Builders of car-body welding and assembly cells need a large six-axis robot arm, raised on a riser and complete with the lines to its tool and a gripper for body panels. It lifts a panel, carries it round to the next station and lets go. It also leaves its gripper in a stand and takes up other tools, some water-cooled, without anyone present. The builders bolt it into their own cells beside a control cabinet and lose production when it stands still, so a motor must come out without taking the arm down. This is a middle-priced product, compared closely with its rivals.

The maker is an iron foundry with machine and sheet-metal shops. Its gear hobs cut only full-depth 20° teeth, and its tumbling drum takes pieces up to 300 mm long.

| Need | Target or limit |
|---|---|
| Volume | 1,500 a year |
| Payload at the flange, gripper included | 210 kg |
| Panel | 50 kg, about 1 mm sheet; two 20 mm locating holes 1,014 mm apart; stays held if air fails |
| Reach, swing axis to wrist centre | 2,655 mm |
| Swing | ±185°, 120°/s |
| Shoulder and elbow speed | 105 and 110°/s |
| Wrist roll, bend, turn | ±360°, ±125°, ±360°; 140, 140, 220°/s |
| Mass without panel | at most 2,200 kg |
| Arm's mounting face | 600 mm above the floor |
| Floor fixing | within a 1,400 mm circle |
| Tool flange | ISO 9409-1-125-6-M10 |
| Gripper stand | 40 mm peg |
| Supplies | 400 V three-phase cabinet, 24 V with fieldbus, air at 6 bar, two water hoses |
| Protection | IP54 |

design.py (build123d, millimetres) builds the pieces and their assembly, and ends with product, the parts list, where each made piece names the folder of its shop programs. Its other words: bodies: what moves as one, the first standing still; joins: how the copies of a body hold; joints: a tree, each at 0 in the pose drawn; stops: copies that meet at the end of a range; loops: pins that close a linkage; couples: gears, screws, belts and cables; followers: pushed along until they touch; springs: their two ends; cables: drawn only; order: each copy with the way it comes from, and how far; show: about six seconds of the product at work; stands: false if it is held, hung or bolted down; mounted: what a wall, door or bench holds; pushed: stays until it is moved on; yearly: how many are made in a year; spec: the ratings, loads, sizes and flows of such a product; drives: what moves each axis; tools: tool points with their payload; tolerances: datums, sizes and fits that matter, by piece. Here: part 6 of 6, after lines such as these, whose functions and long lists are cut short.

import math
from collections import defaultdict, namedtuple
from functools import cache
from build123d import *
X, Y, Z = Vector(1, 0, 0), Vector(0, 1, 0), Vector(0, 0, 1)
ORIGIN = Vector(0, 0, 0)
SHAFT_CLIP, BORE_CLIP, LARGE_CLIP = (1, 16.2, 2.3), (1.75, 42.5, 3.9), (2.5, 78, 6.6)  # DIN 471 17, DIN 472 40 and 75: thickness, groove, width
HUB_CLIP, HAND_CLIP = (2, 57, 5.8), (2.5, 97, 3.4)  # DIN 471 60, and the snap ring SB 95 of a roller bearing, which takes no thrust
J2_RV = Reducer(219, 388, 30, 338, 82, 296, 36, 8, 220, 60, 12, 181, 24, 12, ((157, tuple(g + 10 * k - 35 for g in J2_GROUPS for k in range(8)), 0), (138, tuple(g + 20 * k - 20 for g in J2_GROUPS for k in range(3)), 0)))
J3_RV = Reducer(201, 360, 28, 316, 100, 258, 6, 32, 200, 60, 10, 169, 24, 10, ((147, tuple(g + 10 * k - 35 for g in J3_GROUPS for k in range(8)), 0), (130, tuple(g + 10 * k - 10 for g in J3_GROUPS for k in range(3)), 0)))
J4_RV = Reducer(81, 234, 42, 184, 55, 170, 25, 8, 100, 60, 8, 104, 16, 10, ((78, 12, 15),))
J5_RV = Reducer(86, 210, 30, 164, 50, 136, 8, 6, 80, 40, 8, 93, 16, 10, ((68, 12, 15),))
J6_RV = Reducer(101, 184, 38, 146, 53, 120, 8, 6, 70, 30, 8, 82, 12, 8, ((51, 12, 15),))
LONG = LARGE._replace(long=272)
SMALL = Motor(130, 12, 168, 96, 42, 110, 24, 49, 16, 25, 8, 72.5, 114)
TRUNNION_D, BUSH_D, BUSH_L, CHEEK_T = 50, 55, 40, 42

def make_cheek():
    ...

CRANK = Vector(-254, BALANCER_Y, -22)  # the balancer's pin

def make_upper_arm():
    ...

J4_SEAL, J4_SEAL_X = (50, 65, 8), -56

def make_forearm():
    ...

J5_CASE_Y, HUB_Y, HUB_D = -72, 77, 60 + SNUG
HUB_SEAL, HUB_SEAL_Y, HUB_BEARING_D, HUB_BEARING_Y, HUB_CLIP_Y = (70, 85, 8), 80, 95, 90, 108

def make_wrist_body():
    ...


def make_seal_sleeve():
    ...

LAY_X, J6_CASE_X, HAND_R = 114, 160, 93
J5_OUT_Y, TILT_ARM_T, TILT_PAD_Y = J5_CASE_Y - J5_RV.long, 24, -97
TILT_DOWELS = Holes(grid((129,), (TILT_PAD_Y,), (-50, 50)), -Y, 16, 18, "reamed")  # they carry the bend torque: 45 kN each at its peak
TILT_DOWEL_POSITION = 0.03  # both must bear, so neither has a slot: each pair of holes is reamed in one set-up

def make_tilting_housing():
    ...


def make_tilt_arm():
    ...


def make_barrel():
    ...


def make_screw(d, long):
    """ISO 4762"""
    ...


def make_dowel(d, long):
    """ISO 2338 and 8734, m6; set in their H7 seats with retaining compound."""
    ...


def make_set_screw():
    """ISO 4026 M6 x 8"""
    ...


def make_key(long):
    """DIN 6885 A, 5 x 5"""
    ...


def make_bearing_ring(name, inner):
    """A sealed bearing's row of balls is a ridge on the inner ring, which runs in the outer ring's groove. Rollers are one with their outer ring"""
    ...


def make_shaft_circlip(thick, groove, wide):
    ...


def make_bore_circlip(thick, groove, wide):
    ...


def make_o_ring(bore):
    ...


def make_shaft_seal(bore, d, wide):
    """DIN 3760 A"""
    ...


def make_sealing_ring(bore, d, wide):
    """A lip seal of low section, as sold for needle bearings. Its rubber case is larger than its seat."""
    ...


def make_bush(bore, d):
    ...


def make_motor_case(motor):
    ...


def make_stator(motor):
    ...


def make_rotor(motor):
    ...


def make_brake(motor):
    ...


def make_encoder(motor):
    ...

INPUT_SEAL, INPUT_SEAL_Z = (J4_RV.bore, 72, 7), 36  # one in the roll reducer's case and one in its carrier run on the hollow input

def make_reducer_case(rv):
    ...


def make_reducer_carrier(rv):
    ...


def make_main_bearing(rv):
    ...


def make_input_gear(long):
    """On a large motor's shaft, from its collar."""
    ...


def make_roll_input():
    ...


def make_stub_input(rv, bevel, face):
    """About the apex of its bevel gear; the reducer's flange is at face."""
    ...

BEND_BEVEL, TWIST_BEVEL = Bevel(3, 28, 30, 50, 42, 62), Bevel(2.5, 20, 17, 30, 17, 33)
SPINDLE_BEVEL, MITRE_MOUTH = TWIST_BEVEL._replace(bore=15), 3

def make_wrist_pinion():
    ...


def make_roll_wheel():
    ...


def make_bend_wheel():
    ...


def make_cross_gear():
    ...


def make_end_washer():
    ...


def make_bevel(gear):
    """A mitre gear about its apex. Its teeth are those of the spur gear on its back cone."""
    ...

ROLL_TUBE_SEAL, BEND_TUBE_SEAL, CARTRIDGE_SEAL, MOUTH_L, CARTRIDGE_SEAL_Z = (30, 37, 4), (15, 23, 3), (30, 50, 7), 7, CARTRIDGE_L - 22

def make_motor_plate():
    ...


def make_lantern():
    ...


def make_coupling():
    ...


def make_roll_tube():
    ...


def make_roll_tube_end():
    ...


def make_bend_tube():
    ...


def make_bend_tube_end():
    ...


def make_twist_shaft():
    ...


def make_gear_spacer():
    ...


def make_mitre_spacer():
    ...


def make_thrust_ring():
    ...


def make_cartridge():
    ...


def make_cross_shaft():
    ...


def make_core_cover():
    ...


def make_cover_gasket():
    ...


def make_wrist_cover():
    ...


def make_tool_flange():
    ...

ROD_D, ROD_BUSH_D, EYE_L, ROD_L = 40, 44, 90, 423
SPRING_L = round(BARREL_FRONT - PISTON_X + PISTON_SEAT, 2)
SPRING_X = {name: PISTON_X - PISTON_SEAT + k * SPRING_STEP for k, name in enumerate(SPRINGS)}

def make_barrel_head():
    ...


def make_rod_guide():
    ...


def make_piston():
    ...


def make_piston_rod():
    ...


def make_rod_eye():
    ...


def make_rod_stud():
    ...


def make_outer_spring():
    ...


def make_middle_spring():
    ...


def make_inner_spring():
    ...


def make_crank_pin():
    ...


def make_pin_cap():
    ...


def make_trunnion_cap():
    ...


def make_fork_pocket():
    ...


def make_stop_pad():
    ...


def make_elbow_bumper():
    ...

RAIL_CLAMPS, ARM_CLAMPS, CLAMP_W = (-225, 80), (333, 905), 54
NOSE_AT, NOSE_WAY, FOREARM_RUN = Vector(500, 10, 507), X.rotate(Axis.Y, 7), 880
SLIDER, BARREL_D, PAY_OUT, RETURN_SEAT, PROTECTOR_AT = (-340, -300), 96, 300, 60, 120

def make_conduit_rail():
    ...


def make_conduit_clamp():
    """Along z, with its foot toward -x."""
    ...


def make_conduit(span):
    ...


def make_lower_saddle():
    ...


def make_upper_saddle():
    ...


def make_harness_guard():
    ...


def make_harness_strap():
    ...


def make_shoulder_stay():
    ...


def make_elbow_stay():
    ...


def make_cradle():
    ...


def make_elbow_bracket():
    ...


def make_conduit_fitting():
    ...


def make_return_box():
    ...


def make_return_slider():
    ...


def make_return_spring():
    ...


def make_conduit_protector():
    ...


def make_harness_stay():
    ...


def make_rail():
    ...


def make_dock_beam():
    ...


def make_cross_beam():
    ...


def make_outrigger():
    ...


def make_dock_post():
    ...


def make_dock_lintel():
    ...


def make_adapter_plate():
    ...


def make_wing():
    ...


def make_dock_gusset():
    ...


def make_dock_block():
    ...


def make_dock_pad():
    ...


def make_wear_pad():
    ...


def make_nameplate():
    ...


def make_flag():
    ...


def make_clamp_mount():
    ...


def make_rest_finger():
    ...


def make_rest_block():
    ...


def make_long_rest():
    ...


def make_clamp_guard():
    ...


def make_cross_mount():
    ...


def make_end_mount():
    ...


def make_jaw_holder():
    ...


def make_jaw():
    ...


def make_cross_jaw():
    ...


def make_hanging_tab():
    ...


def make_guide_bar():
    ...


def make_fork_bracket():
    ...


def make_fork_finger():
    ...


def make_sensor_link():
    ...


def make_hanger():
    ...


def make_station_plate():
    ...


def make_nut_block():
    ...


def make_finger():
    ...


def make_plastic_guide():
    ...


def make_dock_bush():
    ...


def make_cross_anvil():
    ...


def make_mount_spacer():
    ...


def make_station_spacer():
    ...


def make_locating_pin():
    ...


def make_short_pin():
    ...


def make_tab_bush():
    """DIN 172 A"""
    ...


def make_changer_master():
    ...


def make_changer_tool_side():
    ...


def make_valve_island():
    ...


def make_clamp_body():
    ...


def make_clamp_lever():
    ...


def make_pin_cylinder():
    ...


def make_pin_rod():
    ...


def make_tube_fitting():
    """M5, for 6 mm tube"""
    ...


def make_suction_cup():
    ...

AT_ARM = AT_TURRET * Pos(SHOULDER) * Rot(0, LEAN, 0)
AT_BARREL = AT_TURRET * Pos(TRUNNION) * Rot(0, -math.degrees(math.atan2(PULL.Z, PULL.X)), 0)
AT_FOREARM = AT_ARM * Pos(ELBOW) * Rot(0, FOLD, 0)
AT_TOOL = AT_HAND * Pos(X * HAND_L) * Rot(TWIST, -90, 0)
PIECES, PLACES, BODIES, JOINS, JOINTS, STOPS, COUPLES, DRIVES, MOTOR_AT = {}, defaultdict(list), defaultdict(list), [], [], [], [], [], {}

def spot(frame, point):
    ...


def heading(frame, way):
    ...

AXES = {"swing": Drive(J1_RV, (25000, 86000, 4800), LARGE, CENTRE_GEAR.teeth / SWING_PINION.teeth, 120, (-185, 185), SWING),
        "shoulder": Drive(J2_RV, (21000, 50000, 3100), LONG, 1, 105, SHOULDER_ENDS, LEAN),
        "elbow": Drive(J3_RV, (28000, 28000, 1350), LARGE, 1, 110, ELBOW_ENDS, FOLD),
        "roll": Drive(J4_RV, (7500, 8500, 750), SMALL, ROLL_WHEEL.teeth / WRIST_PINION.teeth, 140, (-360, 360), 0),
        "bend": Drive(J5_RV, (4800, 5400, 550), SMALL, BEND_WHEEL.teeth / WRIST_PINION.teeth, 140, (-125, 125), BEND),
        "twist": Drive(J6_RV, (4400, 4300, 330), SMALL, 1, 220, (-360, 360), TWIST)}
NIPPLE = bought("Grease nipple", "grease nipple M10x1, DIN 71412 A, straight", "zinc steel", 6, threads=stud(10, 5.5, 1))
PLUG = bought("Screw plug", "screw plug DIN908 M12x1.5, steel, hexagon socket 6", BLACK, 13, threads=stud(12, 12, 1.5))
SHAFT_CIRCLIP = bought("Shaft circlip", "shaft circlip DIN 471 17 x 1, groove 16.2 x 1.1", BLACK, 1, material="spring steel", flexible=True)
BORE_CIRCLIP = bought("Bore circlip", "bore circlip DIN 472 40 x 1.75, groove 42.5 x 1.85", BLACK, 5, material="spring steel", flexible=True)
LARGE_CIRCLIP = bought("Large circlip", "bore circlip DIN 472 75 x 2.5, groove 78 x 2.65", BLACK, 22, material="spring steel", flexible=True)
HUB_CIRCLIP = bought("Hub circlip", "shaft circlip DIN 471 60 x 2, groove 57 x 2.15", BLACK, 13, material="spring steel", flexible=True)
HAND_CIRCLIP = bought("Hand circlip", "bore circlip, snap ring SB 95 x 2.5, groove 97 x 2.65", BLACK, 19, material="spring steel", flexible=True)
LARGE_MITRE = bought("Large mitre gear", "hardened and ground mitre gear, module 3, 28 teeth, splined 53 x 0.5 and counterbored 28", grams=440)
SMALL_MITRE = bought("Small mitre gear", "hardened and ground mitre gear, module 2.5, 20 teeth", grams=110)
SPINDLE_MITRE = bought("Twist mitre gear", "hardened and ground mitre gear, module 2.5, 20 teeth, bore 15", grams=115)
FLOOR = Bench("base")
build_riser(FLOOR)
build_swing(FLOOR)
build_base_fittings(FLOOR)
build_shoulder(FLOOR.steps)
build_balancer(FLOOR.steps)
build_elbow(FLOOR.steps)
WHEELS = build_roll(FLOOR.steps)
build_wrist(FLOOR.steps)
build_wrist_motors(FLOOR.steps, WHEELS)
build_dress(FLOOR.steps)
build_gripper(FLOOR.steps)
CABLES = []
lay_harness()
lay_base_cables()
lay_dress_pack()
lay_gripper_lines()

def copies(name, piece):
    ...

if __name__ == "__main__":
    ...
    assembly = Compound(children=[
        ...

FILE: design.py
        *copies("Fork pocket", make_fork_pocket()),  # Fork pocket
        *copies("Stop pad", make_stop_pad()),  # Stop pad
        *copies("O-ring 312", make_o_ring(312)),  # O-ring 312
        *copies("Shoulder reducer main bearing", make_main_bearing(J2_RV)),  # Shoulder reducer main bearing
        *copies("Shoulder reducer case", make_reducer_case(J2_RV)),  # Shoulder reducer case
        *copies("Shoulder reducer carrier", make_reducer_carrier(J2_RV)),  # Shoulder reducer carrier
        *copies("Screw M12x50", make_screw(12, 50)),  # Screw M12x50
        *copies("O-ring 224", make_o_ring(224)),  # O-ring 224
        *copies("Long motor case", make_motor_case(LONG)),  # Long motor case
        *copies("Long motor stator", make_stator(LONG)),  # Long motor stator
        *copies("Long motor brake", make_brake(LONG)),  # Long motor brake
        *copies("Long motor encoder", make_encoder(LONG)),  # Long motor encoder
        *copies("Long motor rotor", make_rotor(LONG)),  # Long motor rotor
        *copies("Shoulder reducer input", make_input_gear(180)),  # Shoulder reducer input
        *copies("Screw M8x30", make_screw(8, 30)),  # Screw M8x30
        *copies("Upper arm", make_upper_arm()),  # Upper arm
        *copies("Screw M12x55", make_screw(12, 55)),  # Screw M12x55
        *copies("Elbow bumper", make_elbow_bumper()),  # Elbow bumper
        *copies("Core cover", make_core_cover()),  # Core cover
        *copies("Piston rod", make_piston_rod()),  # Piston rod
        *copies("Piston", make_piston()),  # Piston
        *copies("Screw M20x45", make_screw(20, 45)),  # Screw M20x45
        *copies("Barrel", make_barrel()),  # Barrel
        *copies("Outer spring", make_outer_spring()),  # Outer spring
        *copies("Middle spring", make_middle_spring()),  # Middle spring
        *copies("Inner spring", make_inner_spring()),  # Inner spring
        *copies("Barrel head", make_barrel_head()),  # Barrel head
        *copies("Rod guide", make_rod_guide()),  # Rod guide
        *copies("Bush 40", make_bush(ROD_D, ROD_BUSH_D)),  # Bush 40
        *copies("Screw M8x35", make_screw(8, 35)),  # Screw M8x35
        *copies("Rod stud", make_rod_stud()),  # Rod stud
        *copies("Rod eye", make_rod_eye()),  # Rod eye
        *copies("Bush 50", make_bush(TRUNNION_D, BUSH_D)),  # Bush 50
        *copies("Crank pin", make_crank_pin()),  # Crank pin
        *copies("Pin cap", make_pin_cap()),  # Pin cap
        *copies("Screw M8x20", make_screw(8, 20)),  # Screw M8x20
        *copies("Dowel 10x20", make_dowel(10, 20)),  # Dowel 10x20
        *copies("Cheek", make_cheek()),  # Cheek
        *copies("Screw M16x65", make_screw(16, 65)),  # Screw M16x65
        *copies("Trunnion cap", make_trunnion_cap()),  # Trunnion cap
        *copies("Forearm", make_forearm()),  # Forearm
        *copies("O-ring 274", make_o_ring(274)),  # O-ring 274
        *copies("Elbow reducer main bearing", make_main_bearing(J3_RV)),  # Elbow reducer main bearing
        *copies("Elbow reducer case", make_reducer_case(J3_RV)),  # Elbow reducer case
        *copies("Elbow reducer carrier", make_reducer_carrier(J3_RV)),  # Elbow reducer carrier
        *copies("Screw M10x40", make_screw(10, 40)),  # Screw M10x40
        *copies("O-ring 204", make_o_ring(204)),  # O-ring 204
        *copies("Elbow reducer input", make_input_gear(90)),  # Elbow reducer input
        *copies("Screw M10x55", make_screw(10, 55)),  # Screw M10x55
        *copies("Shaft seal 50", make_shaft_seal(*J4_SEAL)),  # Shaft seal 50
        *copies("Bearing 6009 inner ring", make_bearing_ring("6009", inner=True)),  # Bearing 6009 inner ring
        *copies("Bearing 6009 outer ring", make_bearing_ring("6009", inner=False)),  # Bearing 6009 outer ring
        *copies("Large circlip", make_bore_circlip(*LARGE_CLIP)),  # Large circlip
        *copies("Roll tube", make_roll_tube()),  # Roll tube
        *copies("Roll tube end", make_roll_tube_end()),  # Roll tube end
        *copies("Key 5x20", make_key(20)),  # Key 5x20
        *copies("Roll wheel", make_roll_wheel()),  # Roll wheel
        *copies("Sealing ring 30", make_sealing_ring(*ROLL_TUBE_SEAL)),  # Sealing ring 30
        *copies("Bend wheel", make_bend_wheel()),  # Bend wheel
        *copies("Bearing 6909 inner ring", make_bearing_ring("6909", inner=True)),  # Bearing 6909 inner ring
        *copies("Bearing 6909 outer ring", make_bearing_ring("6909", inner=False)),  # Bearing 6909 outer ring
        *copies("O-ring 186", make_o_ring(186)),  # O-ring 186
        *copies("Roll reducer input", make_roll_input()),  # Roll reducer input
        *copies("Roll reducer lip seal", make_shaft_seal(*INPUT_SEAL)),  # Roll reducer lip seal
        *copies("Roll reducer main bearing", make_main_bearing(J4_RV)),  # Roll reducer main bearing
        *copies("Roll reducer case", make_reducer_case(J4_RV)),  # Roll reducer case
        *copies("Roll reducer carrier", make_reducer_carrier(J4_RV)),  # Roll reducer carrier
        *copies("Screw M8x65", make_screw(8, 65)),  # Screw M8x65
        *copies("O-ring 104", make_o_ring(104)),  # O-ring 104
        *copies("Wrist body", make_wrist_body()),  # Wrist body
        *copies("Cartridge", make_cartridge()),  # Cartridge
        *copies("Shaft seal 30", make_shaft_seal(*CARTRIDGE_SEAL)),  # Shaft seal 30
        *copies("Bearing 6006 inner ring", make_bearing_ring("6006", inner=True)),  # Bearing 6006 inner ring
        *copies("Bearing 6006 outer ring", make_bearing_ring("6006", inner=False)),  # Bearing 6006 outer ring
        *copies("Bend tube", make_bend_tube()),  # Bend tube
        *copies("Bend tube end", make_bend_tube_end()),  # Bend tube end
        *copies("Twist shaft", make_twist_shaft()),  # Twist shaft
        *copies("Bearing 6702 inner ring", make_bearing_ring("6702", inner=True)),  # Bearing 6702 inner ring
        *copies("Bearing 6702 outer ring", make_bearing_ring("6702", inner=False)),  # Bearing 6702 outer ring
        *copies("Sealing ring 15", make_sealing_ring(*BEND_TUBE_SEAL)),  # Sealing ring 15
        *copies("Large mitre gear", make_bevel(BEND_BEVEL)),  # Large mitre gear
        *copies("Bearing 6902 inner ring", make_bearing_ring("6902", inner=True)),  # Bearing 6902 inner ring
        *copies("Bearing 6902 outer ring", make_bearing_ring("6902", inner=False)),  # Bearing 6902 outer ring
        *copies("Thrust ring", make_thrust_ring()),  # Thrust ring
        *copies("Key 5x14", make_key(14)),  # Key 5x14
        *copies("Twist mitre gear", make_bevel(SPINDLE_BEVEL)),  # Twist mitre gear
        *copies("Small mitre gear", make_bevel(TWIST_BEVEL)),  # Small mitre gear
        *copies("Cross shaft", make_cross_shaft()),  # Cross shaft
        *copies("Bearing 6203 inner ring", make_bearing_ring("6203", inner=True)),  # Bearing 6203 inner ring
        *copies("Bearing 6203 outer ring", make_bearing_ring("6203", inner=False)),  # Bearing 6203 outer ring
        *copies("Gear spacer", make_gear_spacer()),  # Gear spacer
        *copies("Mitre spacer", make_mitre_spacer()),  # Mitre spacer
        *copies("Bore circlip", make_bore_circlip(*BORE_CLIP)),  # Bore circlip
        *copies("Shaft circlip", make_shaft_circlip(*SHAFT_CLIP)),  # Shaft circlip
        *copies("Screw M10x50", make_screw(10, 50)),  # Screw M10x50
        *copies("Bend reducer input", make_stub_input(J5_RV, BEND_BEVEL, -J5_CASE_Y)),  # Bend reducer input
        *copies("Bend reducer main bearing", make_main_bearing(J5_RV)),  # Bend reducer main bearing
        *copies("Bend reducer case", make_reducer_case(J5_RV)),  # Bend reducer case
        *copies("Bend reducer carrier", make_reducer_carrier(J5_RV)),  # Bend reducer carrier
        *copies("O-ring 84", make_o_ring(84)),  # O-ring 84
        *copies("O-ring 152", make_o_ring(152)),  # O-ring 152
        *copies("Tilting housing", make_tilting_housing()),  # Tilting housing
        *copies("Twist reducer input", make_stub_input(J6_RV, TWIST_BEVEL, J6_CASE_X - LAY_X)),  # Twist reducer input
        *copies("Twist reducer main bearing", make_main_bearing(J6_RV)),  # Twist reducer main bearing
        *copies("Twist reducer case", make_reducer_case(J6_RV)),  # Twist reducer case
        *copies("Twist reducer carrier", make_reducer_carrier(J6_RV)),  # Twist reducer carrier
        *copies("O-ring 74", make_o_ring(74)),  # O-ring 74
        *copies("O-ring 136", make_o_ring(136)),  # O-ring 136
        *copies("Screw M8x50", make_screw(8, 50)),  # Screw M8x50
        *copies("Seal sleeve", make_seal_sleeve()),  # Seal sleeve
        *copies("Shaft seal 70", make_shaft_seal(*HUB_SEAL)),  # Shaft seal 70
        *copies("Bearing NU1012 inner ring", make_bearing_ring("NU1012", inner=True)),  # Bearing NU1012 inner ring
        *copies("Bearing NU1012 outer ring", make_bearing_ring("NU1012", inner=False)),  # Bearing NU1012 outer ring
        *copies("Hub circlip", make_shaft_circlip(*HUB_CLIP)),  # Hub circlip
        *copies("Hand circlip", make_bore_circlip(*HAND_CLIP)),  # Hand circlip
        *copies("Cross gear", make_cross_gear()),  # Cross gear
        *copies("Cover gasket", make_cover_gasket()),  # Cover gasket
        *copies("Wrist cover", make_wrist_cover()),  # Wrist cover
        *copies("Screw M6x20", make_screw(6, 20)),  # Screw M6x20
        *copies("Dowel 16x35", make_dowel(16, 35)),  # Dowel 16x35
        *copies("Tilt arm", make_tilt_arm()),  # Tilt arm
        *copies("Screw M10x45", make_screw(10, 45)),  # Screw M10x45
        *copies("Screw M10x65", make_screw(10, 65)),  # Screw M10x65
        *copies("Dowel 6x14", make_dowel(6, 14)),  # Dowel 6x14
        *copies("Motor plate", make_motor_plate()),  # Motor plate
        *copies("Small motor case", make_motor_case(SMALL)),  # Small motor case
        *copies("Small motor stator", make_stator(SMALL)),  # Small motor stator
        *copies("Small motor brake", make_brake(SMALL)),  # Small motor brake
        *copies("Small motor encoder", make_encoder(SMALL)),  # Small motor encoder
        *copies("Small motor rotor", make_rotor(SMALL)),  # Small motor rotor
        *copies("Wrist pinion", make_wrist_pinion()),  # Wrist pinion
        *copies("End washer", make_end_washer()),  # End washer
        *copies("O-ring 114", make_o_ring(114)),  # O-ring 114
        *copies("Lantern", make_lantern()),  # Lantern
        *copies("Coupling", make_coupling()),  # Coupling
        *copies("Set screw", make_set_screw()),  # Set screw
        *copies("Screw M8x90", make_screw(8, 90)),  # Screw M8x90
        *copies("Conduit rail", make_conduit_rail()),  # Conduit rail
        *copies("Screw M12x20", make_screw(12, 20)),  # Screw M12x20
        *copies("Conduit clamp", make_conduit_clamp()),  # Conduit clamp
        *copies("Turret conduit", make_conduit(RAIL_CLAMPS[1] - RAIL_CLAMPS[0] + CLAMP_W)),  # Turret conduit
        *copies("Shoulder stay", make_shoulder_stay()),  # Shoulder stay
        *copies("Harness strap", make_harness_strap()),  # Harness strap
        *copies("Screw M6x8", make_screw(6, 8)),  # Screw M6x8
        *copies("Elbow stay", make_elbow_stay()),  # Elbow stay
        *copies("Lower saddle", make_lower_saddle()),  # Lower saddle
        *copies("Upper saddle", make_upper_saddle()),  # Upper saddle
        *copies("Harness guard", make_harness_guard()),  # Harness guard
        *copies("Screw M12x25", make_screw(12, 25)),  # Screw M12x25
        *copies("Arm conduit", make_conduit(ARM_CLAMPS[1] - ARM_CLAMPS[0] + CLAMP_W)),  # Arm conduit
        *copies("Elbow bracket", make_elbow_bracket()),  # Elbow bracket
        *copies("Cradle", make_cradle()),  # Cradle
        *copies("Screw M10x20", make_screw(10, 20)),  # Screw M10x20
        *copies("Screw M10x25", make_screw(10, 25)),  # Screw M10x25
        *copies("Return box", make_return_box()),  # Return box
        *copies("Return slider", make_return_slider()),  # Return slider
        *copies("Return spring", make_return_spring()),  # Return spring
        *copies("Screw M8x16", make_screw(8, 16)),  # Screw M8x16
        *copies("Forearm conduit", make_conduit(FOREARM_RUN)),  # Forearm conduit
        *copies("Conduit protector", make_conduit_protector()),  # Conduit protector
        *copies("Conduit fitting", make_conduit_fitting()),  # Conduit fitting
        *copies("Harness stay", make_harness_stay()),  # Harness stay
        *copies("Tool flange", make_tool_flange()),  # Tool flange
        *copies("Changer master", make_changer_master()),  # Changer master
        *copies("Dock beam", make_dock_beam()),  # Dock beam
        *copies("Rail", make_rail()),  # Rail
        *copies("Cross beam", make_cross_beam()),  # Cross beam
        *copies("Outrigger", make_outrigger()),  # Outrigger
        *copies("Adapter plate", make_adapter_plate()),  # Adapter plate
        *copies("Wing", make_wing()),  # Wing
        *copies("Dock post", make_dock_post()),  # Dock post
        *copies("Dock lintel", make_dock_lintel()),  # Dock lintel
        *copies("Dock gusset", make_dock_gusset()),  # Dock gusset
        *copies("Dowel 12x30", make_dowel(12, 30)),  # Dowel 12x30
        *copies("Dock block", make_dock_block()),  # Dock block
        *copies("Dock bush", make_dock_bush()),  # Dock bush
        *copies("Dock pad", make_dock_pad()),  # Dock pad
        *copies("Wear pad", make_wear_pad()),  # Wear pad
        *copies("Screw M4x16", make_screw(4, 16)),  # Screw M4x16
        *copies("Nameplate", make_nameplate()),  # Nameplate
        *copies("Screw M4x8", make_screw(4, 8)),  # Screw M4x8
        *copies("Flag", make_flag()),  # Flag
        *copies("Guide bar", make_guide_bar()),  # Guide bar
        *copies("Rest block", make_rest_block()),  # Rest block
        *copies("Long rest", make_long_rest()),  # Long rest
        *copies("Suction cup", make_suction_cup()),  # Suction cup
        *copies("Tube fitting", make_tube_fitting()),  # Tube fitting
        *copies("Rest finger", make_rest_finger()),  # Rest finger
        *copies("Cross anvil", make_cross_anvil()),  # Cross anvil
        *copies("Clamp mount", make_clamp_mount()),  # Clamp mount
        *copies("Hanging tab", make_hanging_tab()),  # Hanging tab
        *copies("Tab bush", make_tab_bush()),  # Tab bush
        *copies("Fork bracket", make_fork_bracket()),  # Fork bracket
        *copies("Fork finger", make_fork_finger()),  # Fork finger
        *copies("Sensor link", make_sensor_link()),  # Sensor link
        *copies("Cross mount", make_cross_mount()),  # Cross mount
        *copies("Hanger", make_hanger()),  # Hanger
        *copies("Dowel 8x20", make_dowel(8, 20)),  # Dowel 8x20
        *copies("Station spacer", make_station_spacer()),  # Station spacer
        *copies("Dowel 8x30", make_dowel(8, 30)),  # Dowel 8x30
        *copies("Station plate", make_station_plate()),  # Station plate
        *copies("Nut block", make_nut_block()),  # Nut block
        *copies("Finger", make_finger()),  # Finger
        *copies("Pin cylinder", make_pin_cylinder()),  # Pin cylinder
        *copies("Pin rod", make_pin_rod()),  # Pin rod
        *copies("Dowel 6x24", make_dowel(6, 24)),  # Dowel 6x24
        *copies("Screw M6x25", make_screw(6, 25)),  # Screw M6x25
        *copies("Locating pin", make_locating_pin()),  # Locating pin
        *copies("Mount spacer", make_mount_spacer()),  # Mount spacer
        *copies("End mount", make_end_mount()),  # End mount
        *copies("Screw M8x120", make_screw(8, 120)),  # Screw M8x120
        *copies("Plastic guide", make_plastic_guide()),  # Plastic guide
        *copies("Short locating pin", make_short_pin()),  # Short locating pin
        *copies("Clamp body", make_clamp_body()),  # Clamp body
        *copies("Clamp lever", make_clamp_lever()),  # Clamp lever
        *copies("Jaw holder", make_jaw_holder()),  # Jaw holder
        *copies("Jaw", make_jaw()),  # Jaw
        *copies("Clamp guard", make_clamp_guard()),  # Clamp guard
        *copies("Cross jaw", make_cross_jaw()),  # Cross jaw
        *copies("Valve island", make_valve_island()),  # Valve island
        *copies("Changer tool side", make_changer_tool_side()),  # Changer tool side
    ])

GRIP = {joint["name"]: joint["range"][1] for joint in JOINTS if joint["on"] == "tool"}
product = {
    "name": "Six-axis industrial robot, 210 kg, 2,655 mm reach, on a riser, with a body-panel gripper",
    "yearly": 1500,
    "pieces": PIECES,
    "bodies": dict(BODIES),
    "joins": JOINS,
    "joints": JOINTS,
    "loops": [{"between": ["rod", "upper arm"], "at": spot(AT_ARM, CRANK), "axis": heading(AT_ARM, Y)}],
    "stops": STOPS,
    "couples": COUPLES,
    "followers": [{"joint": "stop pin", "between": ["Stop pin-1", "Turret-1"], "pushed": True}],
    "springs": [{"copy": f"{name} spring-1", "from": ["rod", spot(AT_BARREL, X * x)], "to": ["barrel", spot(AT_BARREL, X * (x + SPRING_L))]} for name, x in SPRING_X.items()]
    + [{"copy": "Return spring-1", "from": ["conduit", spot(AT_FOREARM, NOSE_AT + NOSE_WAY * SLIDER[1])], "to": ["forearm", spot(AT_FOREARM, NOSE_AT + NOSE_WAY * RETURN_SEAT)]}],
    "drives": DRIVES,
    # The 210 kg include the gripper's 155, which leaves 55 for the panel. So loaded, the elbow holds 4.2 kN m of its rated 4.8.
    "tools": [{"on": "Tool flange-1", "at": spot(AT_TOOL, ORIGIN), "payload_kg": 210}],
    # The cabinet holds the six-axis amplifier, the brake outputs and the two-channel stop circuit, which cuts both. Its floor cables end at the two sockets on the base.
    # Power socket: 400 V three-phase from the amplifier, 60 A peak to each large or long motor (4 x 6 mm2) and 25 A to each small one (4 x 2.5 mm2); a pair in each cable gives its brake 90 V, 0.5 A.
    # Its earth core is screwed to a bare boss inside the base, a strap from there bonds the panel, and each motor cable carries one to its motor's case. The cabinet holds the breakers.
    # Signal socket: 5 V, 2 A and a serial pair for each of the six encoders, by way of the backup board, which adds 6 V from four D cells, behind a fuse and a diode, to keep their counts.
    # Junction box: 24 V, 4 A and fieldbus from the cell, through the conduit and the changer to the valve island, which works the four clamps, two pins and the cup, and reads their sensors.
    # Air at 6 bar (blue) enters by a union; cooling water for other tools (green, red) has no joint inside the base.
    "cables": CABLES,
    "order": FLOOR.steps,
    "show": [{"move": {"swing": -45, "shoulder": 62, "elbow": -22, "roll": 0, "bend": -15, "twist": 30, "conduit": 0}, "seconds": 1.4},
             {"move": GRIP, "seconds": 0.8},
             {"move": {"swing": 70, "shoulder": 25, "elbow": -30, "roll": 50, "bend": -40, "twist": -80, "conduit": 90}, "seconds": 2},
             {"move": dict.fromkeys(GRIP, 0), "seconds": 0.8},
             {"move": dict.fromkeys([*AXES, "conduit"], 0), "seconds": 1.4}],
    "tolerances": {name: {"datums": [list(TILT_DOWELS.points[0] + X * 14), list(register)],
                          "features": [{"at": list(p + into * TILT_DOWELS.depth / 2), "size": "H7", "position": TILT_DOWEL_POSITION} for p in TILT_DOWELS.points]}
                   for name, into, register in (("Tilting housing", Y, Y * (HUB_BEARING_Y + 5)), ("Tilt arm", -Y, Y * (J5_OUT_Y - 2)))},
    "stands": False,
    "mounted": ["Floor ring-1"],
    # 1,240 kg of robot; the riser's 540 kg, the gripper's 155 kg and the dress pack's 30 kg are estimates
    "spec": {"grams": 1965000, "volts": 400, "watts": 3000, "ip": 54, "mates": [["Tool flange-1", "PCD 125"]]}}
